# Dual-arm wafer handling robot: product brief

**Who needs it and why**
- Builders of chip-making tools move 300 mm wafers between carriers, an aligner and load locks in the clean-air front end.
- A station should get its next wafer as soon as the last one leaves.

**Goals**
- 200 wafers an hour.
- Both arms serve the same wafer position, without the body turning between them. Carriers have a 10 mm pitch.
- Takes vacuum blades and edge-gripping blades, and reports whether a wafer is held.
- Loss of electric power neither releases a wafer nor lets the arms sink.

**Targets**
- Lift: at least 340 mm. Rotation: at least 270°.
- Radial travel of each arm: at least 580 mm.
- With the arms drawn in and both wafers aboard, everything turns inside a 750 mm circle.
- Height when lowered: at most 870 mm over the base's underside.
- Mass: at most 45 kg.
- Load on each arm: a blade of up to 0.3 kg and a 128 g wafer.
- Repeatability: ±0.15 mm at the wafer.
- Air at the wafer: ISO 14644-1 class 3. Surfaces are wiped with alcohol.

**What it fits**
- Lower frame pads, 98 mm in front of the axis: M6 screws at ±96 and ±110 mm and 5 mm dowels at ±119 mm, all 12 mm above the base's underside.
- Upper frame shelf, 594 mm above the base's underside: two M6 screws 230 mm apart, 115 mm in front of the axis.
- Our separate controller: 37-way D-sub, 38-way heavy-duty connector size 16A, 200 V motor feeds.
- Dry air at 3 to 5 bar and vacuum at −60 to −80 kPa, by 6 mm tube.

**Business**
- 300 robots a year, at a works cost of at most 15,000 US dollars.
- We have CNC machining, sheet metal, welding and clean assembly. Suppliers offer castings, forgings, extrusions, mouldings, printed parts, gears, plating, electronics and motion components.

# The design

## What the brief asks of the machine

- A wafer needs about two exchanges, so 200 an hour leaves 9 s for each.
- I size each wrist for 0.5 kg; blade and wafer come to 0.43 kg.
- The lift carries an estimated 18.5 kg, or 181 N.
- The frame shelf fixes the body's height. A 340 mm stroke leaves 254 mm under it for base, carriage and drives.

## Decisions

**1. Folding arms, not slides.** A straight slide needs 580 mm of travel plus about 150 mm of carriage. That 730 mm beam nearly fills the turning circle, and its long slot would shed dust beside the wafer. Two equal links fold away and need only rotary seals. They swing ±78.5°, so 580 mm would need 148 mm links. I choose 165 mm: 4 × 165 × sin 78.5° = 647 mm.

**2. One motor for each straight line.** Motors at elbow and wrist would add four servos and reducers and put their weight on the arms. The cost aim rules that out. Belts do the work: 80:40 teeth turn the forearm back twice as far as the link swings, and 25:50 keep the wrist's heading. The shoulders stand 92 mm apart, so the 86 mm links pass with 6 mm between them.

**3. One arm reaches round the other's wafer.** Hands side by side would need a turn between exchanges. Here the upper wrist is cranked: a foot runs out below the lower hand, a post rises, and a block returns above. The post stays 154 mm from the line of travel, 4 mm clear of the wafer's edge. The blade seats are 20 mm apart, two carrier pitches. That leaves 12 mm over the lower seat for blade and wafer.

**4. Reach motors in the column.** Standing in the turret, the 82 mm motors would lift the top to about 866 mm, with less than 4 mm left. Hung under a deck inside the column, they leave a turret 37 mm high. The column is 124 mm outside and 108 mm inside.

**5. Lift by ball screw beside the column.** A screw on the axis would block the cables. A 16 × 10 screw at 3000 rpm gives 500 mm/s. The drive is rated at 350 N, so the load takes 52%. The screw can run back, so the motor has a spring brake. Two size 15 rails carry blocks at 82 mm centres.

**6. Hollow reducers.** Strain wave units of 50:1 have little backlash and let the harness pass through. With belts of 2:1 for rotation and 1.8:1 for reach, 3000 rpm gives 180°/s and 200°/s. Three equal 100 W servos serve these axes.

**7. Stops.** Rotation is 325°, so one dog and one sleeved pin suffice, meeting 1.5° past each end. The pin screws out so that the column lifts off over the motors. The arms meet polyurethane pads at ±80°.

**8. Arm belts.** The reach drive peaks at 18 N m. On the 80-tooth pulley's 38.2 mm pitch radius that is 471 N. I use 15 mm steel-cord belts set to 240 N a run, so the slack run keeps about 4 N. Idlers are 30 mm across and set by eccentrics.

**9. Dust goes down.** Belts and reducers lie below the wafer, behind covers, sealed bearings and 0.5 mm labyrinths. The falling column displaces 0.0121 m² × 0.5 m/s = 22 m³/h. An 80 mm fan of 64 m³/h in free air blows out through the base.

**10. Grip without power.** A spring pushes the edge gripper out with 9 to 12 N, and air draws it back. The vacuum valves are open at rest. With all coils off, both kinds of blade hold. Vacuum switches and two-point sensors on the cylinders report the wafer.

## How 300 a year are made

- **Carriage:** cast in A356, then milled. From solid it would start as a block of over 10 kg. The casting needs 1° of draft, 3 mm radii and 2.5 mm of stock on its main machined seats.
- **Links, forearms, wrists, plates and uprights:** milled from 6061-T6. Pockets have rounded corners and open toward a cover, so cutters reach them.
- **Column, turret pan, deck and elbow housings:** 6061-T6, turned, with milled holes. The column is nickel plated; visible arm and turret parts are anodised.
- **Elbow and wrist shafts, elbow posts, eccentrics and cable tubes:** stainless 303, turned.
- **Covers:** 2 mm aluminium 5052, laser-cut flat and countersunk.
- **Shells and connector box:** stainless 304, laser-cut and rolled or bent. The shells are 1 mm and carry no load.
- **Pushers:** PEEK, milled, because they touch the wafer.
- **Bought:** servos, reducers, rails, ball screw, bearings, belts, cable chain, fan, valves, cylinders, sensors and connectors.

## Order of assembly

1. Dowel and screw the main upright to the base; fit rails, blocks, screw support and fan.
2. Build the carriage with its reducer, shaft, motor carrier, deck and reach motors. Lower the column over them, then fit stop pin and bearing.
3. Screw the carriage to the blocks; add rotation motor, ball screw and lift motor.
4. Fit the other uprights, cable chain and top plate.
5. Fit turret pan, idlers drawn back, and lid. Lay the reach belts through the hatches as the shoulder reducers come down.
6. Build each arm outward. Lay the link's tubes and wires and close its covers before the forearm goes on. With the arm folded and the top covers off, 3 mm pins through shoulder and elbow prove the belt timing.
7. Lay the forearm's tubes and wires, close its covers, fit the wrists.
8. Fit box and valves, test for leaks, close the shells, zero the axes.

## Check against the brief

| Target | Verdict |
|---|---|
| 200 wafers an hour | To be tested. One exchange has four arm strokes of about 0.7 s, a half turn of 1 s and a lift of 0.8 s at full speed: 4.6 s, which leaves 4.4 s for acceleration, settling and gripping |
| Same position for both arms | Met: both seats lie on one line, 20 mm apart in height |
| Both blade types, wafer reported | Provided; sensing to be tested |
| Power loss | Met for grip by the 9 N spring and open vacuum valves. A vacuum blade still needs its supply; the buyer must say whether that outlasts a power failure. The lift puts 181 N × 10 mm / 2π = 0.29 N m on the brake, whose holding torque is to be confirmed |
| Lift 340 mm | Met: 380 mm |
| Rotation 270° | Met: 325° |
| Travel 580 mm | Met: 647 mm on each arm |
| 750 mm circle | Met: about 632 mm with the links 55° back; the crank's corner is farthest out |
| Height 870 mm | Met: 784.5 mm |
| Mass 45 kg | Estimated at 36 to 40 kg; to be weighed |
| Load 0.43 kg | To be tested at full reach; 0.5 kg is allowed for |
| ±0.15 mm | To be tested |
| ISO class 3 | To be tested |
| Wiping with alcohol | Met for body and arms: outside they are anodised or nickel-plated aluminium, stainless steel and PEEK, which withstand it. The connectors' paint and plastics are to be tested |
| Frame and controller interfaces | Frame met: M6 at ±96 and ±110 mm, dowels at ±119 mm, 12 mm up; two M6 230 mm apart at 594 mm. Connector types and 6 mm unions agree; the pin assignment is to be settled with the buyer |
| 15,000 dollars | Not costed; due before release. Belts instead of joint motors, a cast carriage, repeated servos and flat covers serve it |

**Weak spots still open**

- The link belt's 471 N is close to the roughly 500 N I expect it to carry, and the forearm belt's estimated 419 N to its 430 to 500 N; the belt maker must confirm both. A blocked hand could load the link belt with an estimated 725 N, which is too much: it needs a wider belt or a lower torque limit on the reach. The timing is proved with the pins after any collision.
- The column's M5 foot threads have only 1.25 mm of wall on each side at the spigot; its stress under preload and the arms' overhang must be worked out before release.
- Rails and screw are greased only at the five-year overhaul, with the robot off its mount and the shells off; the makers must confirm that the oil reservoirs last so long.

One hazard I don't accept: rotation and reach have no spring brakes, and if they coasted when power fails, an arm could strike someone who reaches in. Spring brakes of the motors' rated 0.32 N m would put 29 N m on the shoulder reducers, whose peak is 18 N m. So the three motors are to brake as generators. Before release the controller must be given relays that drop out without power and switch each motor's phases from its drive to a star of resistors: 100 Ω a phase for reach, 39 Ω for rotation.

- **Torque:** at 0.32 N m for 0.9 A, a phase gives 37 V at 3000 rpm. The resistors then take 3 × 37² / 100 = 41 W and 3 × 37² / 39 = 105 W, which is 0.13 and 0.34 N m at the motors. The joints see 12 and 34 N m, against peaks of 18 and 56 N m; the rest is left for the gears' friction.
- **Run-on:** with both arms out, an estimated 1 kg m², rotation still runs on about 20°, or 0.3 m at the wafer's far edge. The manual therefore demands that the tool's doors stay locked, without power too, until the run-on is over. It is to be measured on all three axes before release. Relays and door locks are the buyer's to provide, which is to be agreed before release.
- **Limit:** with the power plug out nothing brakes rotation or reach, so it is pulled only at rest.

design.py (build123d, millimetres) builds the pieces and their assembly, and ends with product, the parts list, where each made piece names the folder of its shop programs. Its other words: bodies: what moves as one, the first standing still; joins: how the copies of a body hold; joints: a tree, each at 0 in the pose drawn; stops: copies that meet at the end of a range; couples: gears, screws, belts and cables; order: each copy with the way it comes from, and how far; show: about six seconds of the product at work; stands: false if it is held, hung or bolted down; mounted: what a wall, door or bench holds; yearly: how many are made in a year; spec: the ratings, loads, sizes and flows of such a product; drives: what moves each axis; tools: tool points with their payload; unit: two parts of one bought reducer or screw; harnesses: wires and cables with their ends, holds and runs, cut to length. Part 1 of 7:

FILE: design.py
"""Dual-arm wafer handling robot: lift, rotation and two straight-line arms."""

import math
from collections import defaultdict
from contextlib import contextmanager
from functools import cache

from build123d import *


LIFT_STROKE = 380
OVERTRAVEL = 2  # from each end of the stroke to its buffers
ROTATION = 325
REACH_STROKE = 646.8
GRIP_STROKE = 6
LEVER_SWING = 25
HEADING = -4  # the line of reach, from +x
SWING = {"upper": 3.5, "lower": -29}  # each lower link, forward of the folded pose
SIDE = {"upper": -1, "lower": 1}
ARMS = [("upper", 1), ("lower", 2)]

# ---- Frame and shell; sizes that end in _Z are heights over the floor
PLATE_R = 125
RIM_Z, FLOOR_Z = 20, 22
CEILING_Z, FLANGE_Z, FLANGE_T = 592, 594, 12
LUG_Y, LUG_Z, LUG_CORNER_R, LUG_BLEND_R, FLANGE_CORNER_R = -98, 5, 1.5, 20, 2
LUG_SCREWS_X, LUG_DOWEL_X, LUG_HOLE_Z, LUG_THREAD_L = (96, 110), 119, 12, 12
SHELL_R, SHELL_T = 121.5, 1
SHELL_GAP = 0.1  # degrees at each seam
LAND_R = SHELL_R - SHELL_T
CUT_OUT, CUT_OUT_Z = (-14, 52.5), 353  # degrees that the shell leaves open behind the box
UPRIGHT_X, UPRIGHT_T, UPRIGHT_W, UPRIGHT_RIB_W = -90, 18, 96, 28
HELPER_X, HELPER_FLAT_X, HELPER_Y = 100, 117, (-26, 28)
POST_X, POST_TOP_Z, POST_NOTCH_Z = 58, 345, (245, 294)
POST_STEPS, POST_HEEL = [(70, 72), (93, 84)], (73, 110)  # corners of its section
UPRIGHT_SCREWS = [(UPRIGHT_X - UPRIGHT_T / 2, y) for y in (-41, -16, 16, 41)]
UPRIGHT_DOWELS, DOWEL_D, DOWEL_L = [(UPRIGHT_X - UPRIGHT_T / 2, y) for y in (-28, 28)], 5, 16
DOWEL_SINK, DOWEL_SEAT = 10, 8  # in the upright; the holes that take a dowel's free end
HELPER_SCREWS = [(108, -14), (108, 16)]
POST_SCREWS = [(64, 78), (73, 90)]
MOUNT_HOLES = [(-115, -115), (115, -115)]
EYE_HOLES = [(-114, -82), (114, -82)]  # for M8 lifting eyes, DIN 580, which screw in beside the parked turret
SEAM_Z = (45, 320, 576)
REAR_SHELL_SCREWS = {"main": [(177, z) for z in SEAM_Z], "helper": [(10, 446), (10, 576)], "post": [(56.5, 45), (56.5, 320)]}  # degrees, height
FRONT_SHELL_SCREWS = {"main": [(183, z) for z in SEAM_Z], "helper": [(-3, 446), (-3, 576)]}

# ---- Connector box
BOX_X, BOX_FRONT_Y, BOX_REAR_Y, BOX_LOW_Z, BOX_TOP_Z = 169, -28, 98, 5, 352
CHASSIS_T, BOX_COVER_T = 1.5, 1
CHASSIS_FLANGE_Y, CHASSIS_FLANGE_Z, CHASSIS_LIP_W, SHELF_Y, BOX_FLOOR_X = 4, (51, 344), 11, 86, 84  # where its flanges, shelf and floor end
COVER_NOTCH_X = 86
CLINCH = {3: (4.2, 6.3, 1.5), 4: (5.4, 7.9, 2)}  # a clinch nut's hole, body and height
CHASSIS_SCREWS = [(-8, z) for z in (70, 195, 320)]  # y, height
BOX_TOP_SCREWS = [(156, -18), (133, -18), (130, 75)]
BOX_REAR_SCREWS = [(86, 49), (86, 339)]  # x, height
BOX_TONGUE_X, BOX_TONGUE_Y, BOX_FLOOR_SCREWS = 92, (30, 64), [(108, 38), (99, 56)]  # the box's floor reaches under the base
PANEL_X = 147  # the connectors' centre line; places on the panel are (right of it, height)
PLATE_W, PLATE_T, PLATE_Z = 35, 2, (80, 307)
PLATE_SCREWS = [(-10, 302.5), (10, 302.5)]
FITTINGS = [(-13.5, 330), (8, 330)]
EARTH_STUD = (-4.5, 316)
DSUB_Z, DSUB_POSTS, DSUB_PITCH, DSUB_ROWS = 251, 63.5, 2.77, 2.84  # D-subminiature 37, IEC 60807-3
BOARD_W, BOARD_L, BOARD_T, BOARD_R, BOARD_PITCH, STANDOFF_L = 32, 88, 1.6, 2, 78, 8
BLANK_Z, BLANK_HOLE, BLANK_SQUARE = 193, 13, 15.5
SOCKET_Z, SOCKET_HOLES, SOCKET_WINDOW = 130, (17.5, 86), (24, 68)  # heavy-duty bulkhead housing, size 16A
SOCKET_FLANGE_T, SOCKET_L, LEVER_PIVOT = 5, 73, 12
INSERT_FLOOR, INSERT_RIM, CAVITY_D, CAVITY_DEPTH, CAVITY_PITCH, PIN_D, PIN_L = 16, 31, 3.4, 6, (3.9, 4.3), 1.6, 9  # the male insert
CAVITY_ROWS = [(10, ()), (9, (2, 3, 4, 5, 6, 7)), (9, (0, 2, 3, 4, 5, 6, 7)), (10, (0, 2, 3, 5, 6))]  # how many, and those from the top that hold a pin
PLATE_CHAMFER, HOOD_RECESS, FITTING_HOLE = 1.5, (20, 73, 4), 14.2
DSUB_WINDOW, BLANK_WINDOW = (20, 87, 3), (21, 21, 2)  # in the chassis

# ---- Valves and battery in the box; the manifold's x points to the rear and its y up
MANIFOLD_Y, MANIFOLD_Z, MANIFOLD_W, MANIFOLD_L, MANIFOLD_T = 8, 180, 62, 76, 16
MANIFOLD_SCREWS = [(9, -31), (9, 31)]
AIR_STATIONS, VACUUM_STATIONS = (-18, 6), (-6, 18)  # upper arm, lower arm
VALVE_X, VALVE_PORT, VALVE_H, VALVE_SCREWS = 27, 8, 12, [(-14, 2.8), (14, -2.8)]
SPOOL_D, SPOOL_H, SPOOL_STROKE, COIL_L, COIL_H = 3, 6, 2.5, 22, 22
GALLERY_D, GALLERY_H, OUTLET_D, OUTLET_H, PORT_D, SWITCH_X = 5, 10.5, 3.4, 4.5, 1.8, 53
RESTRICTOR_D = 0.6  # before each vacuum valve, so that the switch tells an open blade from a wafer through the long thin tube
SWITCH_L, INLET_L, BARB_L, BULKHEAD_L = 20, 19, 7.5, 18
BATTERY_Y, BATTERY_Z, BATTERY_SCREWS = 18, 85, [(0, -14), (0, 14)]
CELL_D, CELL_L, HOLDER_FLOOR = 14.3, 50.3, 2

# ---- Belts, HTD 3M
BELT_PITCH, BELT_BACK, BELT_LAND, BELT_TOOTH, TOOTH_R = 3, 0.8, 0.38, 1.2, 0.87
GROOVE_R, GROOVE_DEPTH, GROOVE_FLARE, GROOVE_TIP_R = 0.89, 1.28, 15, 0.3  # the HTD 3M groove; anodised, it leaves the tooth 0.02 of play
ARM_BELT, WIDE_BELT, NARROW_BELT = 15, 9, 6
LIFT_TEETH, MOTOR_TEETH, ROTATION_TEETH, REACH_TEETH = 30, 20, 40, 36
SHOULDER_TEETH, ELBOW_TEETH, POST_TEETH, WRIST_TEETH = 80, 40, 25, 50
LIFT_BELT, ROTATION_BELT, REACH_BELT, LINK_BELT, FOREARM_BELT = 225, 210, 189, 519, 447
BELT_STRETCH = 1.0018  # of an arm's belt at 240 N a run, which keeps the return run taut at the drive's peak
PULLEY_HUB_L = 6.5
PULLEY_WEB = {"rotation": 8.5, "reach": 2.5, "shoulder": 3.5, "elbow": 9, "wrist": 5}  # from a made pulley's seat to its screws' heads
PULLEY_L = {"reach": 4.3, "elbow": 19.5, "wrist": 17.7}  # and to its far face
PULLEY_LEAD_IN = {"reach": 0.7, "elbow": 0.5}  # on those that are lowered into their belts
PULLEY_FLANGE = {"rotation": (41, 1.5), "shoulder": (80, 1), "elbow": (41, 1), "post": (27, 0.8), "wrist": (49.4, 0.8)}  # diameter and thickness
REACH_PULLEY_SKIRT = 2.8  # its teeth go on round the reducer's input
PULLEY_NECK = {"elbow": (34.5, 2.5), "post": (20, 5.3), "wrist": (30, 2)}  # diameter and length
PULLEY_RECESS_D = {"reach": 27, "elbow": 31.5, "wrist": 38}
WRIST_FLANGE_BORE, WRIST_FLANGE_L = 35.6, 7

# ---- Bought drives, to their catalogue sizes
SERVO_40 = dict(square=40, bolts=46, hole=4.5, pilot=30, pilot_h=2.5, flange=5, shaft=8, shaft_l=25, key=3, length=82, encoder=36, outlets=(-45, -66), outlet=12, outlet_h=9, columns=2)
SERVO_60 = dict(square=60, bolts=70, hole=5.5, pilot=50, pilot_h=3, flange=7.5, shaft=14, shaft_l=30, key=5, length=116, encoder=56, outlets=(-64, -90), outlet=18, outlet_h=11, columns=3)
REDUCER_14 = dict(flange=74, flange_t=7, bolts=(64, 8), body=54, depth=26, out_z=19, in_z=-32.5, bore=14, shaft=18, out=45, out_bolts=(34, 8), out_m=3, end=27, end_bolts=(20.5, 6))  # bolts: circle, count
REDUCER_20 = dict(flange=95, flange_t=8, bolts=(84, 12), body=74, depth=25.5, out_z=19, in_z=-31.5, bore=21, shaft=26, out=62, out_bolts=(46, 8), out_m=4, end=34, end_bolts=(27.5, 6))
REDUCTION = 50
COLUMN_BEARING, COLUMN_BALL, COLUMN_BALLS = (100, 116, 8), 4, 49
ELBOW_BEARING, WRIST_BEARING = (30, 55, 10, 42.1, 3.8), (25, 41, 8, 32.7, 3.0)  # bore, outside, width, the rollers' circle and diameter
SEAL_W, SEAL_T, SEAL_SINK, SEAL_GRIP = 1.75, 0.6, 0.4, 0.15  # the lip seals in both faces of those three, and how far their lips are bent back
SCREW_BEARING, IDLER_BEARING = (10, 26, 8), (10, 30, 9)  # a steel-cord belt is bent backward over 30 at least

# ---- Lift
RAIL_Y, RAIL_L, RAIL_MID_Z, RAIL_PITCH, RAIL_HOLES = 32, 560, 310, 60, 10
RAIL_W, RAIL_H, RAIL_SINK, BLOCK_H, BLOCK_HOLES = 15, 15, 5.3, 28, 26
BLOCK_Z, BLOCK_L, BLOCK_NIPPLE_H = (70, 152), 70, 21.5
BLOCK_OILER_L, NUT_OILER_L = 4.3, 12  # oil reservoirs, which last from one five-year overhaul to the next
NIPPLE_NECK, NIPPLE_SWING = 18, 15  # each block's nipple leans away from the carriage, so that a 15 coupler seats
SCREW_AT, SCREW_Z, SCREW_D, SCREW_L, SCREW_LEAD = (0, -88), 84, 16, 503, 10
JOURNAL_D, JOURNAL_L, JOURNAL_THREAD_L, DRIVE_END_D = 12, 40, 14, 10
KEY_W, KEY_L, KEY_SINK = 3, 12, 1.8  # DIN 6885
LOCK_NUT_D, LOCK_NUT_FACE, LOCK_NUT_L, LOCK_NUT_SLOT, LOCK_SCREW_H, LOCK_KEY_HOLE = 22, 17, 8, (3, 2), 4.6, 3
NUT_D, NUT_L, NUT_BOLTS, NUT_FLATS, NUT_FLANGE_T, NUT_SINK = 28, 47, 38, 40, 10, 12
NIPPLE_THREAD_L = {4: 4, 6: 5.5}
SUPPORT_D, SUPPORT_BOLTS, SUPPORT_L, SUPPORT_FLANGE_T, SUPPORT_INNER_L = 54, 44, 29, 10, 31
LIFT_BELT_ANGLE, LIFT_CENTRES, STAND_SHIFT = 40, 67.5, 1.5
LIFT_MOTOR_Z, LIFT_PULLEY_Z, TUNNEL_W, TUNNEL_H = 54, SCREW_Z - JOURNAL_L, 38, 24  # the belt passes between a pulley's flange and the tunnel's wall
TROUGH_DEPTH = 8  # and under the shafts' ends
PEDESTAL_D, PEDESTAL_BORE, PEDESTAL_BOLTS, PEDESTAL_SCREW_ANGLES = 60, 30, 48, (100, 180, 260)
STAND_BORE, STAND_PITCH, STAND_SLOT_W = 34, (20, 48), (5.8, 10)  # the slots' widths for shank and head
TOP_HOUSING, TOP_HOUSING_T, TOP_HOUSING_PITCH, TOP_HOUSING_SINK = (58, 34, 8), 9, 44, 3
SCREW_END_ROOM = (28, 5)  # diameter and depth
PLATFORM_Z, PLATFORM_T, MOTOR_PAD = 196, 20, 2
PLATFORM_RIM, NUT_EAR, MOTOR_EAR = 3, (60, 25, 12), (68, 19, 8)  # each ear's width, its reach past the axis that it carries, its corners
PAD_SHAPE, PAD_Y, PAD_DRAFT = (31, 15, 6), 24, 20  # the rotation motor's pads
NUT_SEAT, NIPPLE_WAY_W, SPOT_FACE_D = (50, 42, 10), 20, {4: 10, 5: 11}
BACK_X, BACK_T, BACK_W, BACK_SEAT = UPRIGHT_X + BLOCK_H, 11, 118, 10  # thickness and width at the foot; thickness under the screws' heads
CHEEK_T, CHEEK_TIP_X, CAST_STOCK, DRAFT, CAST_R = 6, 4, 2.5, 1, 3
# Three buffers of 600 N/mm stop 4.8 J and the drive's peak thrust in 3.1; metal would meet after 5 at the bottom and 7.25 at the top
BUFFER_D, BUFFER_H, BUFFER_PITCH, BUFFER_CORNER = 15, 14, 40, (-54, 56)
MOTOR_RELIEF_D, MOTOR_RELIEF = 64, 5  # in the platform, over the lift motor's encoder
JUNCTION_W, JUNCTION_Z = 14, (50, 134)  # pad in the carriage, where the column's harness meets the trunk
CHAIN_Y, CHAIN_R, CHAIN_W, CHAIN_H, CHAIN_PITCH, CHAIN_HOLES = 86, 38, 31, 19, 26, 11
CHAIN_FIXED_Z, CHAIN_MOVING_Z, CHAIN_LOOP_Z, CHAIN_TIE, CHAIN_TIE_PITCH = 328, 136, 347, 25, 10
CHAIN_END_T, CHAIN_END_CHEEK, CHAIN_END_PLAY = 3, 2.5, 0.3
CHAIN_ANGLE, CHAIN_BRACKET_Z, CHAIN_SEAT_Y = (25, 50, 5), (102, 148), 58.5  # legs and wall of the bracket; its ends; its seat on the carriage
CHAIN_BRACKET_SCREWS = [(-55, 112), (-55, 128)]  # x, height
FAN_AT, FAN_SIDE, FAN_T, FAN_HOLES, FAN_BORE, FAN_HUB = (4, 70), 80, 25, 71.5, 76.4, 35  # it moves over twice the 22 m3/h that the falling column displaces
GUARD_RECESS, GUARD_SINK, GUARD_WIRE, GUARD_RINGS = (84, 84, 6.5), 5, 1.5, (16, 30, 44, 58, 72)

# ---- Column and rotation
COLUMN_D, COLUMN_BORE, COLUMN_SPIGOT, COLUMN_BOLTS, COLUMN_TOP_Z = 124, 108, 109, 116.5, 612.5
COLUMN_GAP = 1  # all round, in the top plate
BEARING_FLOAT = 0.5  # under the column bearing's outer ring: it floats, as the reducer's rollers set the turret's height
CREEP_RING, CREEP_RING_Z, CREEP_GROOVE = 1, 604.5, (1.5, 0.8)  # an O-ring keeps it from creeping round: cord, height, groove's width and depth
SEAT_PLUGS, SEAT_PLUG_L = [(62 + 120 * k, 608.5) for k in range(3)], 3  # ports through which its seat is greased: degrees, height
COLUMN_SCREW_ANGLES = (20, 70, 132, 228, 290, 340)
ROTATION_BELT_ANGLE, ROTATION_CENTRES, ROTATION_MOTOR_Z = 32, 59.2, 137
BRACKET_SLOTS = [(26, 8), (32, 17)]  # width and floor, for the motor's pulley and for the belt
BRACKET_SHAPE, BRACKET_PITCH = (42, 60, 8), (22, 50)
MOTOR_PULLEY_GAP = 11.5  # from a small motor's flange to its pulley's hub
SHAFT_Z = PLATFORM_Z + REDUCER_20["out_z"]
SHAFT_D, SHAFT_BORE, SHAFT_FLANGE_D, SHAFT_FLANGE_T, SHAFT_PILOT, SHAFT_FILLET = 36, 25, 76, 9, 34, 1.5
LINER_D, LINER_L, LINER_BORE, LINER_HEAD_D, LINER_HEAD_L, LINER_SINK = 20.2, 67, 18.5, 28, 10, 2
SHAFT_FOOT_T = 15
STOP_ANGLE, STOP_DOG_D, STOP_DOG_L, STOP_DOG_SINK = 22.5, 10, 32, 18  # dog, pin and their seats take 3.9 kN, an overrun at full speed with one arm out
STOP_PIN_D, STOP_PIN_PITCH, STOP_PIN_L, STOP_PIN_SINK, STOP_NOSE_D, STOP_NOSE_L, STOP_SLEEVE_D = 20, 1, 6.3, 1.2, 10, 7, 16  # the pin screws out, sleeve and all, to free the column
STOP_HEAD_D, STOP_HEAD_T, STOP_RELIEF, STOP_SPANNER = 23, 1.5, (18.6, 1.5), (12, 4, 4)  # the relief's diameter and width; the spanner holes' spacing, diameter and depth
CARRIER_Z, CARRIER_D, CARRIER_FLOOR, CARRIER_BOLTS, CARRIER_GAP = 445, 104, 10, 48, 66
CARRIER_SLOT_X, CARRIER_SLOT_DEPTH = (-4, 16), 45
CARRIER_DOWELS, DECK_DOWELS = [(28, 16), (-30, -11)], [(-13, -42), (-13, 42)]  # they take the stop's blow, and fit one way only
DRIVE_DOWEL_D, DRIVE_DOWEL_SINK, CARRIER_DOWEL_L, DECK_DOWEL_L = 6, 8, 16, 24
DECK_D, DECK_PILOT = 105, 101
PLUG_WAY_X, PLUG_WAY_DEPTH = 2, 100  # one cheek is cut back before the upper motor's sockets
DECK_Z, COLUMN_BEARING_Z = 600, 603
DECK_SCREWS = [(-22, -38), (-22, 38), (-4, -43), (22, 38)]
PAN_SCREWS = [(43, 0), (33, 28), (-3, 43), (-42, 9), (-31, -30), (33, -28)]
CABLE_HOLES, CABLE_HOLE_D = [(9, 41), (9, -41), (-20, -24)], 12  # the third lets the fan draw air from the turret
REACH_MOTOR_X, REACH_CENTRES = 22, 48.9

# ---- Turret: x along the line of reach
TURRET_D, TURRET_Z, TURRET_SEAM_Z, TURRET_TOP_Z = 238, 613, 632, 650
PAN_FLOOR, PAN_BORE, PAN_PULLEY_HOLE, LID_BORE, LID_BOLTS = 4, 210, 26, 202, 224
PAN_PLUG = [(18, 625)]  # degrees, height
SHOULDER_X, SHOULDER_Y = 10, 46
SHOULDER_SEAT_Z, SHOULDER_BOSS_D, LID_BOSS_H, LID_ROOF_H = 655.5, 76, 4, 13
MAZE_GAP, PAN_SKIRT = 0.5, (2, 1.5)  # the labyrinths' running gap; wall and height of the skirt round the column's rim
SHOULDER_LAND_D, SHOULDER_LAND_NECK = 88, 36
HATCH, HATCH_OPENING, HATCH_CORNER_R = (206, 90, 52), (188, 96, 68), 6.5  # their circle, and the width that they leave across and between the shoulders
HATCH_BOLTS, HATCH_SCREW_ANGLES, HATCH_SCREW_X = 197, {"front": (-48, 0, 48), "rear": (122, 180, 238)}, {"front": 40, "rear": -20}
REACH_IDLER_X, SLIDE_W, SLIDE_T, SLIDE_NOSE_T, SLIDE_TAIL = 20, 16, 4, 1.5, (17, 55)
SLIDE_SCREWS, SLIDE_SLOT = [(35, 0), (45, 0)], (23, 47)  # from the idler, which backs right off the belt
SERVICE_D, SERVICE_PITCH = 34, 44  # a covered hole and its cover's screws

# ---- Arms: x along each link, heights from its underside
LINK_L = 165
LINK_R, LINK_Z, LINK_H = 43, 651.5, 39.5
FOREARM_Z, FOREARM_H, WRIST_R = 697.5, 31.5, 27.5
ELBOW_RING_T, WRIST_CAP_T, WRIST_CAP_BORE = 5.5, 6.5, 32.5
ELBOW_RING_WEB = 2.3  # under its screws' heads
COVER_T, COVER_RIM, COVER_PLAY, COVER_EAR_R = 2, 1.5, 0.2, 4.5
LINK_ROOF, LINK_FLOOR, LINK_BELT_H, LINK_POCKET_R, LINK_WINDOW_X, SHOULDER_TUBE_SEAT = (28.5, 31.5), (8, 11), 20, 40.5, 100, 13
LINK_HUB_D, LINK_HUB_WEB, LINK_COVER_X = 51, 4, 20
LINK_WAIST_X, LINK_POCKET_FILLET = 107, 5.5  # the belt's room narrows up to here
ROOF_WAY_R, ROOF_WAY_ANGLE, LINK_WINDOW_D, FLOOR_WAY_R = (21, 15), -7, 26, 6.5
PLUG_BAY, PLUG_BAY_Y = (48, 98, -22, 0, 8.5), -17.5  # room for the grip sensor's plugs
ELBOW_SPIGOT_D, ELBOW_SPIGOT_L, ELBOW_BOLTS, ELBOW_SCREW_ANGLES = 68, 8, 75, (-105, -55, 0, 55, 105)
RETAINER_T, RETAINER_BOLTS, ELBOW_PULLEY_BOLTS, FOREARM_BOLTS, ELBOW_PILOT, ELBOW_BORE = 3, 60, 24, 40, 28, 18
ELBOW_POST_D, ELBOW_POST_NECK, ELBOW_POST_BOLTS, CABLE_BORE = 16, 15, 24, 11
ELBOW_POST_FLANGE, ELBOW_FLANGE_D, ELBOW_COLLAR_T = (30, 7), 47, 1
ELBOW_POST_ANGLES = (-120, -72, -24, 24, 72, 120)  # its screws stand in the thick floor, clear of the tubes' way
ELBOW_ABUTMENT, WRIST_ABUTMENT = (35, 48), (31, 36)  # diameters that bear on a bearing's inner and outer ring
FOREARM_FLOOR, FOREARM_ROOF, FOREARM_BELT_H, WRIST_BEARING_H = 4.5, 24, 15.7, 25.5
POST_PULLEY_H, POST_PULLEY_FACE, POST_PRESS = 2.5, 15.8, 0.04  # the fit holds over 15 N m, three times the peak
TIMING_HOLE_D, ELBOW_TIMING_R = 3.4, 30.5  # with the arm folded and its belt on the right teeth, a 3 mm pin drops through shoulder and elbow
FOREARM_TOP_POCKET, FOREARM_BOTTOM_POCKET = (0, 34, 90, 25), (100, 22, LINK_L, 25.4)  # x and radius of each end
WRIST_CAP_BOLTS, WRIST_PULLEY_BOLTS, WRIST_BOLTS, WRIST_PILOT, WRIST_PILOT_H = 48, 18.5, 20, 14, 2
LINK_IDLER_X, FOREARM_IDLER_X, ECCENTRIC, IDLER_BOSS_D, IDLER_WINDOW = 77, 40, 2.4, 20, 36
IDLER_PAD_D, IDLER_PAD_H, IDLER_SHIM = 14, 0.5, (10, 16, 1)  # under the inner ring only
ECCENTRIC_HEAD_D, ECCENTRIC_FLATS, ECCENTRIC_HEAD_T = 14.5, 13, 1.5
# A pad of 300 N/mm stops an arm's 0.6 J in 2 mm, with 18 N m
STOP_SWING, STOP_PAD, STOP_PAD_H, STOP_PAD_R, STOP_PAD_ANGLE = 80, (7, 10, 1.5), 9, 31, 26  # the last is from the middle of the link's lug
STOP_GROOVE_D, STOP_GROOVE_FLOOR, STOP_LUG_D, STOP_LUG_H, SHOULDER_TIMING_ANGLE = 70.2, 7, (55.2, 67.8), 19, 157.5
SHOULDER_TUBE_L, BUSH_D, SLEEVE_D, BUSH_BORE, BUSH_FLANGE_T, BUSH_SEAT_L = 64, 12, 10.8, 9, 1.5, 6
SHOULDER_TUBE_RIM, SHOULDER_TUBE_GRIP = (16, 1), 3.5
BUSH_BARB_D, BUSH_BARB_L, WRIST_BUSH_L, BUSH_MOUTH_R = 11.6, 2, 20, {"post": 2, "wrist": 0.6}
FOREARM_TOP_COVER, FOREARM_BOTTOM_COVER = (-LINK_R, 126), (66, LINK_L + WRIST_R)  # from, to
LINK_TOP_SCREWS = [(-37, 0)] + [(x, y) for x in (0, 60, 116) for y in (-37, 37)]
LINK_BOTTOM_SCREWS = [(LINK_L + 37.5, 0)] + [(x, y) for x in (90, LINK_L) for y in (-37.5, 37.5)]  # all beyond the turret's rim
FOREARM_TOP_SCREWS = [(-37.5, 0)] + [(x, s * y) for x, y in ((5, 37), (80, 30), (120, 19)) for s in (-1, 1)]
FOREARM_BOTTOM_SCREWS = [(x, s * y) for x, y in ((74, 30.5), (125, 26)) for s in (-1, 1)]

# ---- Wrists: origin on the wrist's axis, x along the line of reach
WRIST_Z, FOOT_T = 734, 11
BLOCK_LEVEL_Z = {"upper": 768, "lower": 748}  # the blades lie two pitches of a 300 mm carrier apart
WRIST_BLOCK_W, WRIST_BLOCK_H, NOSE_X = 84, 16.5, 190
WRIST_FLOOR, WRIST_WALL, SEAT_X, BLADE_DOWEL_D = 3, 8.5, 162, 4
BLADE_SCREWS, BLADE_DOWELS = (16, 56), 36  # their spacing
SEAT_H = 8  # it leaves 12 for the lower blade, its pads and wafer under the upper block
WAFER_X = 348  # a gripped wafer's centre, with 1.5 of the push bar's stroke to spare
SWEEP = -15
BRIDGE_X, BRIDGE_OUT_Y, BRIDGE_POST_Y = (22, 85), -144, -106
BRIDGE_BEVEL, BRIDGE_CORNER_R, BRIDGE_BLEND_R, FOOT_KNEE_Y = 30, (3, 15, 5), (18, 22), -58
HEEL_X, HEEL_RISE, HEEL_R, NOSE_R = (-15, -2), 8, (3, 10), 2  # the lower block's rear corners; both noses' corners
SEAT_KERB, BAR_SLOT_W = 3, 10
BAR_W, BAR_H, BAR_TONGUE_T, BAR_GAP, BAR_PLAY, ROD_NUT_T = 8, 7, 3, 3, 0.5, 2.4
FINGER_L, FINGER_H, FINGER_R = 3, 5.5, 1.5  # it stands so high over the seat, in a window of 10 x 11 that the blade has before the nose
BRIDGE_SCREWS, BRIDGE_BORE_AT, BRIDGE_BORE = [(72, -114), (70, -131), (42, -112)], (59, -120), 15
BRIDGE_DOWELS, BRIDGE_DOWEL_D, BRIDGE_DOWEL_L, BRIDGE_DOWEL_SINK = [(80, -138), (31, -111)], 4, 12, 7
FOOT_FLOOR, FOOT_WAY_X, FOOT_WAY_W, FOOT_WAY_FLOOR = 4, 28, 16, 2
FOOT_SEAT_D, FOOT_COVER_R = 33, (24.5, 14.5)
FOOT_COVER_HOLES = [(-20.3, 0), (45, -15), (45, 15), (95, -12), (95, 12)]  # along the tubes' way
WRIST_SCREW_EDGE, WRIST_SCREWS_X, BRIDGE_SCREWS_Y = 5.5, {"nose": 155, "upper": 70, "lower": 58, "heel": 4}, (10, -10, -95, -95)  # the covers' screws
WINDOW_X, WINDOW_SILL, SIDE_PLUG = (75, 115), 3.5, (41, 7)
WINDOW_REBATE, WINDOW_SCREWS = (8, 0.6), [(72, 9), (118, 9)]  # width and depth; x and height
CYLINDER_X, CYLINDER_L, CYLINDER_W, CYLINDER_H = 116, 40, 16, 10
VACUUM_X, VACUUM_Y, VACUUM_H, VACUUM_STEP_H, BARB_D, BARB_BORE = 157, 11.5, 2.5, 7.5, 1.5, 0.9
VACUUM_BORE, VACUUM_PORT_D = 2.5, 1.5
CYLINDER_SCREWS, THROTTLES_X = [(-5, 5), (-36, -5)], (-28, -17)
THROTTLE_BARB, INLINE_BARB, ELBOW_BARB = (8.5, 0, 5), (0, 0, 13), (7, 0, 3)  # their tips
BANJO_W, BANJO_H, BANJO_HEAD_H = 5, 5, 1.6
SENSOR_X, SENSOR_T, SENSOR_H, SENSOR_SCREW_X = (-34, -10), 3, 6, -13  # on the cylinder's side

# ---- What holds the wiring
TIE_FLOOR, TIE_SADDLE = 2, 3.8
CLIP_T, CLIP_W, CLIP_LEG = 1.2, 10, 8
CARRIAGE_CLIP, TRUNK_CLIP, BOX_CLIP, LONG_PILLAR, SHORT_PILLAR = 12, 10.5, 9, 45, 25
TWIST_Z = (95, 478)  # the harness twists between two clips on the axis
TUBE_D, SUPPLY_TUBE_D, ENCODER_CABLE_D = 2, 6, 4.3
ARM_BUNDLE_D, CHAIN_BUNDLE_D = 4.5, 12.7
COUPLER_L, COUPLER_T, COUPLER_PITCH, COUPLER_BARB_X, COUPLER_Z, ROOF_COUPLER_X = 7, 5, 4, 8, 70, 72
TOOTHED_WASHER, TAG_T = (4.3, 8, 0.5), 0.8
ROOF_TIE_X, ELBOW_TIE_X, FOREARM_TIE_AT = 43, 140, (70, -6, 12)
WRIST_TIE_AT, BRIDGE_TIE_AT = {"upper": (50, -12), "lower": (36, -30)}, (56, -85)

# ---- The board's headers: reference, side, place along the board, nets from pin 1
ENCODERS = ("UPPER", "LOWER", "ROTATION", "LIFT")
SWITCHES = ("UPPER_WAFER", "LOWER_WAFER")
GRIP_NETS = ("UPPER_OPEN", "UPPER_HELD", "LOWER_OPEN", "LOWER_HELD")
VALVE_NETS = ("UPPER_AIR", "LOWER_AIR", "UPPER_VACUUM", "LOWER_VACUUM")
HEADERS = {**{f"{axis.lower()} encoder": (f"J{2 + k}", 1, 16 * k - 24, ("+5V", "0V", f"{axis}_PS", f"{axis}_PSN", "BAT", "FG")) for k, axis in enumerate(ENCODERS)},
           "upper switch": ("J6", -1, -14, ("+24V", "0V", SWITCHES[0])),
           "lower switch": ("J7", -1, -4, ("+24V", "0V", SWITCHES[1])),
           "valves": ("J8", -1, 11, [net for coil in VALVE_NETS for net in ("+24V", coil)]),
           "grips": ("J11", -1, -30, ("+24V", "0V", *GRIP_NETS[:2], "+24V", "0V", *GRIP_NETS[2:], "free")),
           "fan": ("J9", -1, 37, ("+24V", "0V")),
           "battery": ("J10", 1, 37, ("CELL", "0V", "free"))}  # three ways, so that the fan's plug can't take its place

# ---- Screws: clearance hole, pitch, head diameter, key
METRIC = {2: (2.4, 0.4, 3.8, 1.5), 2.5: (2.9, 0.45, 4.5, 2), 3: (3.4, 0.5, 5.5, 2.5), 4: (4.5, 0.7, 7, 3), 5: (5.5, 0.8, 8.5, 4), 6: (6.6, 1, 10, 5), 8: (9, 1.25, 13, 6)}
HEAD_SINK = {2.5: 3, 3: 3.5, 4: 4.5, 5: 5.5, 6: 6.5}  # from a face to the seat of a sunk head
BASE_SINK = {5: 6, 6: 8}  # the same under the base
RIM_BREAK, ARM_BREAK, FINE_BREAK = 0.5, 0.4, 0.3
THREAD_L = {2: 5, 2.5: 5.5, 3: 7, 4: 10, 5: 11, 6: 14}  # of a blind thread, where there is room
TIE_HOLE_D, TIE_HOLE_PITCH, TIE_BOSS_D = 3.4, 8, 10
PILOT_PLAY, WIDE_PILOT_PLAY = 0.04, 0.12
PILOT_H, LONG_PILOT_H, OUTPUT_PILOT_H = 2, 3, 0.7
NIP = 0.2  # left between two pieces that clamp a bearing's ring
PRESS, TURNED_PRESS, LINER_PRESS, PLASTIC_PRESS = 0.02, 0.05, 0.07, 0.08  # the first is for ground pins in reamed holes
DOWEL_PLAY = 0.02  # the holes for a pair's free ends take an oversize reamer, so that both pins go in
WASHER, LARGE_WASHER, IDLER_WASHER = (4.3, 9, 0.8), (4.3, 12, 1), (4.3, 15, 1)  # bore, outside, thickness
SET_SCREW_FLAT = 0.5
NOTCH_R = 8.5  # in the corners of a deep milled notch

CAP, BUTTON, FLAT, SET = "ISO4762", "ISO7380", "ISO10642", "ISO4026"
CUT = Mode.SUBTRACT
CENTRE = [(0, 0)]
ABOVE, BELOW, RIGHT, LEFT, FRONT, BEHIND = (0, 0, 1), (0, 0, -1), (1, 0, 0), (-1, 0, 0), (0, -1, 0), (0, 1, 0)


# ======== Places and features that many pieces share

def polar(r, angle):
    return r * math.cos(math.radians(angle)), r * math.sin(math.radians(angle))


def ring(d, count, start=0):
    return [polar(d / 2, start + 360 * k / count) for k in range(count)]


def grid(dx, dy, x=0, y=0):
    return [(x + i * dx / 2, y + j * dy / 2) for i in (-1, 1) for j in (-1, 1)]


def moved(frame, points):
    return [tuple((frame * Pos(*p)).position)[:2] for p in points]


def down(points, z):
    """Places of screws or holes that go down from the height z."""
    return [Pos(x, y, z) for x, y in points]


def up(points, z):
    return [Pos(x, y, z) * Rot(180, 0, 0) for x, y in points]


def facing(out, points):
    return [Location(Plane(p, z_dir=out)) for p in points]


def radial(r, spots, z=0):
    return [Location(Plane((*polar(r, angle), height - z), z_dir=(*polar(1, angle), 0))) for angle, height in spots]


def seated(at, out, along):
    return Location(Plane(at, x_dir=along, z_dir=out))


def disc(d, z0, z1, at=CENTRE, mode=Mode.ADD):
    with Locations(*down(at, (z0 + z1) / 2)):
        Cylinder(d / 2, z1 - z0, mode=mode)


def slab(x0, x1, y0, y1, z0, z1, mode=Mode.ADD):
    with Locations(((x0 + x1) / 2, (y0 + y1) / 2, (z0 + z1) / 2)):
        Box(abs(x1 - x0), abs(y1 - y0), abs(z1 - z0), mode=mode)


def layer(sketch, z0, z1, mode=Mode.ADD, plane=Plane.XY):
    extrude(plane.offset(z0) * sketch, amount=z1 - z0, dir=plane.z_dir, mode=mode)


def drill(places, d, depth, above=0):
    with Locations(*[p * Pos(0, 0, (above - depth) / 2) for p in places]):
        Cylinder(d / 2, depth + above, mode=CUT)


def tap(places, m, depth=None):
    """Blind threads, drilled three pitches deeper."""
    depth = depth or THREAD_L[m]
    drill(places, m - METRIC[m][1], depth + 3 * METRIC[m][1])
    drill(places, m, depth, above=0.2)


def ream(places, d, depth):
    """Blind reamed holes, drilled a little deeper."""
    drill(places, round(d - 0.2, 1), depth + 0.5)
    drill(places, d, depth)


def lead_in(places, d, size=0.5):
    """Chamfers the mouths of bores."""
    with Locations(*places):
        Cone(d / 2 - size, d / 2 + size, 2 * size, align=(Align.CENTER, Align.CENTER, Align.MAX), mode=CUT)


def clear(places, m, depth):
    drill(places, METRIC[m][0], depth, above=0.2)


def counterbore(places, m, depth, under):
    """The places are where the heads bear, so far under the face."""
    drill(places, METRIC[m][0], depth)
    drill(places, METRIC[m][2] + (1 if m > 3 else 0.5), 0, above=under)


def countersink(places, m, depth):
    drill(places, METRIC[m][0], depth)
    sink(places, m)


def sink(places, m):
    with Locations(*places):
        Cone(m / 2, 1.12 * m, 0.62 * m, align=(Align.CENTER, Align.CENTER, Align.MAX), mode=CUT)


def break_rim(part, z, size=RIM_BREAK):
    """Chamfers the outer edge of the largest flat face at the height z."""
    faces = [f for f in part.faces().filter_by(Plane.XY) if abs(f.center().Z - z) < 1e-3]
    chamfer(max(faces, key=lambda f: f.outer_wire().length).outer_wire().edges(), size)


def round_face(d, x=0, y=0):
    with BuildSketch() as face:
        with Locations((x, y)):
            Circle(d / 2)
    return face.sketch


def hexagon(flats):
    with BuildSketch() as face:
        RegularPolygon(flats / 2, 6, major_radius=False)
    return face.sketch


def outline(corners):
    """A polygon of corners (x, y) or (x, y, radius), anticlockwise."""
    with BuildSketch() as face:
        Polygon(*[c[:2] for c in corners], align=None)
        for x, y, r in [c for c in corners if len(c) == 3 and c[2]]:
            fillet(face.vertices().sort_by_distance((x, y, 0))[0], r)
    return face.sketch


def oblong(x0, x1, y0, y1, r=0):
    return outline([(x0, y0, r), (x1, y0, r), (x1, y1, r), (x0, y1, r)])


def centred(w, h, r=0, y=0):
    return oblong(-w / 2, w / 2, y - h / 2, y + h / 2, r)


def lobe(x0, r0, x1, r1):
    """Two circles on the x axis and the tangents between them."""
    s = (r0 - r1) / (x1 - x0)
    c = math.sqrt(1 - s * s)
    (ax, ay), (bx, by) = (x0 + r0 * s, r0 * c), (x1 + r1 * s, r1 * c)
    with BuildSketch() as face:
        with BuildLine():
            Line((ax, -ay), (bx, -by))
            ThreePointArc((bx, -by), (x1 + r1, 0), (bx, by))
            Line((bx, by), (ax, ay))
            ThreePointArc((ax, ay), (x0 - r0, 0), (ax, -ay))
        make_face()
    return face.sketch


def inset(sketch, amount):
    with BuildSketch() as face:
        add(Face(sketch.face().outer_wire().offset_2d(-amount)))
    return face.sketch


def rounded(sketch, r, where):
    """The sketch with those corners rounded for which where(corner) holds."""
    with BuildSketch() as face:
        add(sketch)
        fillet([v for v in face.vertices() if where(v)], r)
    return face.sketch


def eased(sketch, r=0.5):
    """The sketch with all its sharp corners rounded."""
    def sharp(corner):
        first, second = [edge % end for edge in sketch.edges() for end in (0, 1) if (edge @ end - Vector(corner)).length < 1e-4]
        return abs(first.dot(second)) < 0.99

    return rounded(sketch, r, sharp)


def trimmed(sketch, x0, x1, r=3):
    """What lies between x0 and x1, with the new corners rounded."""
    return rounded(sketch & oblong(x0, x1, -300, 300), r, lambda v: min(abs(v.X - x0), abs(v.X - x1)) < 1e-3)


def tangent_point(point, r, side):
    """Where a line from the point touches the circle of radius r about the origin."""
    return polar(r, math.degrees(math.atan2(point[1], point[0]) + side * math.acos(r / math.hypot(*point))))


def fold(centre, first, second, length, t):
    """A right-angled bend of inside radius t between two outward directions; it runs along first x second."""
    plane = Plane(centre, x_dir=first, z_dir=Vector(first).cross(Vector(second)))
    layer((round_face(4 * t) - round_face(2 * t)) & oblong(0, 3 * t, 0, 3 * t), 0, length, plane=plane)


def flat_cover(sketch, screws, outside_up=True):
    with BuildPart() as cover:
        layer(inset(sketch, COVER_PLAY), 0, COVER_T)
        countersink(down(screws, COVER_T) if outside_up else up(screws, 0), 2.5, COVER_T)
    return cover.part


# ======== Belts and pulley teeth

def pitch_r(teeth):
    return teeth * BELT_PITCH / (2 * math.pi)


@cache
def toothed(teeth):
    tip = pitch_r(teeth) - BELT_LAND
    centre = tip - GROOVE_DEPTH + GROOVE_R
    notched = round_face(2 * tip) - lobe(centre, GROOVE_R, centre + 1, GROOVE_R + math.sin(math.radians(GROOVE_FLARE)))
    groove = rounded(notched, GROOVE_TIP_R, lambda v: Vector(v).length > tip - 1e-3).edges().filter_by(lambda edge: edge.length < BELT_PITCH)
    first, *_, second = map(Vector, groove.vertices().sort_by(Axis.Y))
    land = Edge.make_three_point_arc(second, polar(tip, 180 / teeth), first.rotate(Axis.Z, 360 / teeth))
    with BuildSketch() as face:
        with BuildLine():
            add([edge.rotate(Axis.Z, 360 * k / teeth) for k in range(teeth) for edge in [*groove, land]])
        make_face()
    return face.sketch


def bevel_teeth(teeth, z, size):
    """A lead-in on their lower ends, which lie at the height z."""
    tip = pitch_r(teeth) - BELT_LAND
    revolve(Plane.XZ * outline([(tip - size - 1, z - 1), (tip + 1, z - 1), (tip + 1, z + size + 1)]), Axis.Z, mode=CUT)


def belt_legs(wheels):
    """For wheels (x, y, pitch radius) taken anticlockwise, the radius negative where one presses the belt's back:
    the heading at which the belt meets each, the angle through which it turns there, and the straight run after it."""
    runs = []
    for (x, y, r), (x2, y2, r2) in zip(wheels, wheels[1:] + wheels[:1]):
        span = math.hypot(x2 - x, y2 - y)
        runs.append((math.atan2(y2 - y, x2 - x) - math.asin((r2 - r) / span), math.sqrt(span ** 2 - (r2 - r) ** 2)))
    legs = []
    for k, (_, _, r) in enumerate(wheels):
        way = math.copysign(1, r)
        legs.append((runs[k - 1][0], way * (way * (runs[k][0] - runs[k - 1][0]) % (2 * math.pi)), runs[k][1]))
    return legs


def belt_length(wheels):
    return sum(r * turn + run for (_, _, r), (_, turn, run) in zip(wheels, belt_legs(wheels)))


def belt_point(wheels, s, out):
    """The point s along the pitch line and so far outside it."""
    s %= belt_length(wheels)
    for (x, y, r), (heading, turn, run) in zip(wheels, belt_legs(wheels)):
        if s <= r * turn + run + 1e-9:
            a, beyond = heading + min(s, r * turn) / r, max(s - r * turn, 0)
            return x + (r + out) * math.sin(a) + beyond * math.cos(a), y - (r + out) * math.cos(a) + beyond * math.sin(a)
        s -= r * turn + run


def two_wheels(first, second, centres):
    return [(0, 0, pitch_r(first)), (centres, 0, pitch_r(second))]


def with_idler(wheels, x, length):
    """Adds an idler at x, pressed in until the belt has its stock length."""
    r, step = IDLER_BEARING[1] / 2 + BELT_BACK, 2
    y = wheels[0][2] + (wheels[1][2] - wheels[0][2]) * x / wheels[1][0] + r
    while step > 1e-6:
        y, step = (y - step, step) if belt_length(wheels + [(x, y - step, -r)]) < length else (y, step / 2)
    return wheels + [(x, y, -r)]


def timing(wheels, turn):
    """The degrees by which the second wheel's grooves lag its screws, for the plain run to hold whole teeth when the screws stand so far turned."""
    (_, _, run), (heading, _, _) = belt_legs(wheels)[:2]
    tangent, first, second = heading - math.pi / 2, wheels[0][2], wheels[1][2]
    groove_to_groove = first * tangent + run / BELT_STRETCH + second * (math.radians(turn) - tangent)
    return round(math.degrees(groove_to_groove % BELT_PITCH / second), 1)


def timing_belt(wheels, length, width):
    teeth = length // BELT_PITCH
    step = belt_length(wheels) / teeth
    crown = [(x, BELT_TOOTH - TOOTH_R + y) for x, y in (polar(TOOTH_R, a) for a in (140, 90, 40))]
    flank = [(-TOOTH_R, 0), *crown, (TOOTH_R, 0)]  # the round tooth, in four facets
    inside = [belt_point(wheels, k * step + along, -BELT_LAND - depth) for k in range(teeth) for along, depth in flank]
    with BuildPart() as belt:
        with BuildLine() as back:
            s = 0
            for (_, _, r), (_, turn, run) in zip(wheels, belt_legs(wheels)):
                ThreePointArc(*[belt_point(wheels, s + f * r * turn, BELT_BACK) for f in (0, 0.5, 1)])
                Line(belt_point(wheels, s + r * turn, BELT_BACK), belt_point(wheels, s + r * turn + run, BELT_BACK))
                s += r * turn + run
        layer(Face(back.wire(), [Wire.make_polygon(inside)]), -width / 2, width / 2)
    return belt.part


# ======== Places worked out from the sizes

LUG_SCREWS = [(s * x, LUG_Y, LUG_HOLE_Z) for x in LUG_SCREWS_X for s in (-1, 1)]
PANEL = Location(Plane((PANEL_X, BOX_FRONT_Y, 0), x_dir=(1, 0, 0), z_dir=(0, -1, 0)))
DSUB_HOLES = [(0, DSUB_Z + s * DSUB_POSTS / 2) for s in (-1, 1)]
BOARD_HOLES = [(0, DSUB_Z + s * BOARD_PITCH / 2) for s in (-1, 1)]
SOCKET_SCREWS = grid(*SOCKET_HOLES, y=SOCKET_Z)
CAVITIES = {(CAVITY_PITCH[0] * (row - 1.5), CAVITY_PITCH[1] * ((count - 1) / 2 - k)): k in pins for row, (count, pins) in enumerate(CAVITY_ROWS) for k in range(count)}
EARTH_TAG = PANEL * Pos(*EARTH_STUD, -CHASSIS_T - 2) * Rot(180, 0, 0)
MANIFOLD = Location(Plane.YZ) * Pos(MANIFOLD_Y, MANIFOLD_Z, HELPER_FLAT_X)
BATTERY = Location(Plane.YZ) * Pos(BATTERY_Y, BATTERY_Z, HELPER_FLAT_X)
VALVES = [Pos(VALVE_X, y, MANIFOLD_T) * Rot(0, 0, turn) for turn, row in ((0, AIR_STATIONS), (180, VACUUM_STATIONS)) for y in row]
VALVE_COPIES = {f"{arm} {medium} valve": (piece, n) for medium, piece in (("air", "Valve"), ("vacuum", "Vacuum valve")) for arm, n in ARMS}
INLETS = facing(BEHIND, [(VALVE_X + s * VALVE_PORT, MANIFOLD_L / 2, GALLERY_H) for s in (-1, 1)])
OUTLETS = facing(RIGHT, [(MANIFOLD_W, y, OUTLET_H) for y in AIR_STATIONS + VACUUM_STATIONS])
SWITCH_PORTS = down([(SWITCH_X, y) for y in VACUUM_STATIONS], MANIFOLD_T)
SCREW_FRAME = Pos(*SCREW_AT) * Rot(0, 0, LIFT_BELT_ANGLE)
LIFT_MOTOR_FRAME = SCREW_FRAME * Pos(LIFT_CENTRES, 0)
NUT_SCREWS, SUPPORT_SCREWS, LIFT_MOTOR_SCREWS = ring(NUT_BOLTS, 4, 45), ring(SUPPORT_BOLTS, 4, 45), ring(SERVO_60["bolts"], 4, 45)
PEDESTAL_SCREWS = [polar(PEDESTAL_BOLTS / 2, a) for a in PEDESTAL_SCREW_ANGLES]
STAND_SCREWS, PULLEY_COVER_SCREWS = grid(*STAND_PITCH), [(s * SERVICE_PITCH / 2, 0) for s in (-1, 1)]
TOP_HOUSING_SCREWS = [(s * TOP_HOUSING_PITCH / 2, 0) for s in (-1, 1)]
RAIL_SCREWS_X = [RAIL_PITCH * (k - (RAIL_HOLES - 1) / 2) for k in range(RAIL_HOLES)]
RAIL_SCREWS = [(y, RAIL_MID_Z + x) for y in (-RAIL_Y, RAIL_Y) for x in RAIL_SCREWS_X]
BLOCK_SCREWS = [p for y in (-RAIL_Y, RAIL_Y) for z in BLOCK_Z for p in grid(BLOCK_HOLES, BLOCK_HOLES, y, z)]
BLOCK_PORT, NUT_PORT = (-BLOCK_L / 2, 0, BLOCK_NIPPLE_H), (0, -NUT_FLATS / 2, NUT_FLANGE_T / 2)  # for grease
LOWER_BUFFERS = [(BACK_X + BACK_T / 2, k * BUFFER_PITCH) for k in (-1, 0, 1)]
UPPER_BUFFERS = [polar(72, ROTATION_BELT_ANGLE), *[(BUFFER_CORNER[0], s * BUFFER_CORNER[1]) for s in (-1, 1)]]

FAN_SCREWS = grid(FAN_HOLES, FAN_HOLES, *FAN_AT)
LIFT_PULLEY_L = PULLEY_HUB_L + WIDE_BELT + 3
SCREW_END = NIP - JOURNAL_L - LIFT_PULLEY_L
KEY_SEAT = seated((0, KEY_SINK - DRIVE_END_D / 2, -JOURNAL_L - LIFT_PULLEY_L / 2), FRONT, ABOVE)
CARRIAGE_FOOT = FLOOR_Z + BUFFER_H + OVERTRAVEL - PLATFORM_Z
CHAIN_SCREWS_Y = (CHAIN_Y - CHAIN_HOLES / 2, CHAIN_Y + CHAIN_HOLES / 2)
CHAIN_BRACKET_X = POST_X - 2 * CHAIN_R - CHAIN_H - CHAIN_END_PLAY - CHAIN_END_T
CHAIN_BRACKET = seated((CHAIN_BRACKET_X, CHAIN_SEAT_Y, CHAIN_BRACKET_Z[0]), ABOVE, BEHIND)
COLUMN_SCREWS = [polar(COLUMN_BOLTS / 2, a) for a in COLUMN_SCREW_ANGLES]
COLUMN_SCREW_SEAT = MOTOR_RELIEF + HEAD_SINK[5] - PLATFORM_T
ROTATION_MOTOR_FRAME = Rot(0, 0, ROTATION_BELT_ANGLE) * Pos(ROTATION_CENTRES, 0)
MOTOR_BRACKET_SCREWS = grid(*BRACKET_PITCH)
MOTOR_BELT_H = MOTOR_PULLEY_GAP + PULLEY_HUB_L + 1.5 + NARROW_BELT / 2
SMALL_MOTOR_SCREWS = ring(SERVO_40["bolts"], 4, 45)
CARRIER_SCREWS, LID_SCREWS = ring(CARRIER_BOLTS, 6), ring(LID_BOLTS, 8, 22.5)
TURRET = Rot(0, 0, HEADING)
SHOULDER_AT = {arm: (SHOULDER_X, s * SHOULDER_Y) for arm, s in SIDE.items()}
REACH_MOTOR_AT = {arm: (-s * REACH_MOTOR_X, s * (SHOULDER_Y - math.sqrt(REACH_CENTRES ** 2 - (SHOULDER_X + s * REACH_MOTOR_X) ** 2))) for arm, s in SIDE.items()}
REACH_WHEELS = with_idler(two_wheels(MOTOR_TEETH, REACH_TEETH, REACH_CENTRES), REACH_IDLER_X, REACH_BELT)
REACH_BELT_FRAME = {arm: seated(at, ABOVE, Vector(SHOULDER_AT[arm]) - at) for arm, at in REACH_MOTOR_AT.items()}
SLIDE_FRAME = {arm: frame * Pos(*REACH_WHEELS[2][:2]) * Rot(0, 0, 90) for arm, frame in REACH_BELT_FRAME.items()}
HATCH_SCREWS = {end: [(HATCH_SCREW_X[end], 0)] + [polar(HATCH_BOLTS / 2, a) for a in angles] for end, angles in HATCH_SCREW_ANGLES.items()}
MAZE_GROOVE = (LINK_Z - MAZE_GAP - TURRET_SEAM_Z, LINK_Z + COVER_T + MAZE_GAP - TURRET_SEAM_Z)  # round each shoulder's boss
FULL_SWING = math.degrees(math.asin(REACH_STROKE / (4 * LINK_L)))
SHOULDER_PULLEY_T, POST_PULLEY_T = ARM_BELT + 2, PULLEY_NECK["post"][1] + POST_PULLEY_FACE
LINK_HUB_H = SHOULDER_SEAT_Z + REDUCER_14["out_z"] - LINK_Z
SHOULDER_TIMING_AT = polar(REDUCER_14["bolts"][0] / 2, SHOULDER_TIMING_ANGLE)
STOP_PADS = [Rot(0, 0, s * (STOP_SWING + STOP_PAD_ANGLE)) * Pos(STOP_PAD_R, 0, STOP_GROOVE_FLOOR) for s in (-1, 1)]
COLUMN = Pos(0, 0, PLATFORM_Z) * Rot(0, 0, HEADING + STOP_ANGLE)  # its stop lies toward -x
STOP_SEAT_R = COLUMN_D / 2 - STOP_PIN_SINK - STOP_HEAD_T
STOP_PIN_R, STOP_Z = STOP_SEAT_R - STOP_PIN_L - STOP_NOSE_L, SHAFT_Z + SHAFT_FOOT_T / 2  # where its sleeve meets the dog
STOP_ROTATION = 180 - math.degrees(math.atan(STOP_SLEEVE_D / 2 / STOP_PIN_R) + math.asin(STOP_DOG_D / 2 / math.hypot(STOP_PIN_R, STOP_SLEEVE_D / 2)))
LINK_FRAME = {arm: TURRET * Pos(*SHOULDER_AT[arm], LINK_Z) * Rot(0, 0, s * (90 - SWING[arm])) for arm, s in SIDE.items()}
FOREARM_FRAME = {arm: LINK_FRAME[arm] * Pos(LINK_L, 0, FOREARM_Z - LINK_Z) * Rot(0, 0, 180 + 2 * s * SWING[arm]) for arm, s in SIDE.items()}
WRIST_FRAME = {arm: FOREARM_FRAME[arm] * Pos(LINK_L, 0, WRIST_Z - FOREARM_Z) * Rot(0, 0, s * (90 - SWING[arm])) for arm, s in SIDE.items()}
LINK_WHEELS = with_idler(two_wheels(SHOULDER_TEETH, ELBOW_TEETH, LINK_L), LINK_IDLER_X, LINK_BELT * BELT_STRETCH)
FOREARM_WHEELS = with_idler(two_wheels(POST_TEETH, WRIST_TEETH, LINK_L), FOREARM_IDLER_X, FOREARM_BELT * BELT_STRETCH)
LINK_IDLER_SCREW, FOREARM_IDLER_SCREW = [[(wheels[2][0] + ECCENTRIC, wheels[2][1])] for wheels in (LINK_WHEELS, FOREARM_WHEELS)]
LINK_IDLER_SEAT, FOREARM_IDLER_SEAT = [belt - IDLER_BEARING[2] - IDLER_SHIM[2] for belt in (LINK_BELT_H, FOREARM_BELT_H)]
ELBOW_TIMING, WRIST_TIMING = timing(LINK_WHEELS, 180), timing(FOREARM_WHEELS, 90)  # folded, the forearm lies over the link and the wrist stands square to both
ELBOW_SCREWS = [polar(ELBOW_BOLTS / 2, a) for a in ELBOW_SCREW_ANGLES]
RETAINER_SCREWS, FOREARM_SCREWS = ring(RETAINER_BOLTS, 6, 30), ring(FOREARM_BOLTS, 6)
ELBOW_PULLEY_SCREWS, ELBOW_POST_SCREWS = ring(ELBOW_PULLEY_BOLTS, 4, 45), [polar(ELBOW_POST_BOLTS / 2, a) for a in ELBOW_POST_ANGLES]
WRIST_CAP_SCREWS, WRIST_PULLEY_SCREWS, WRIST_SCREWS = ring(WRIST_CAP_BOLTS, 6), ring(WRIST_PULLEY_BOLTS, 4, 45), ring(WRIST_BOLTS, 4)
SWEPT = Rot(0, 0, SWEEP)
ALONG_FOOT = Rot(0, 0, math.degrees(math.atan2(BRIDGE_BORE_AT[1], BRIDGE_BORE_AT[0])))
FOOT_COVER_SCREWS = moved(ALONG_FOOT, FOOT_COVER_HOLES)
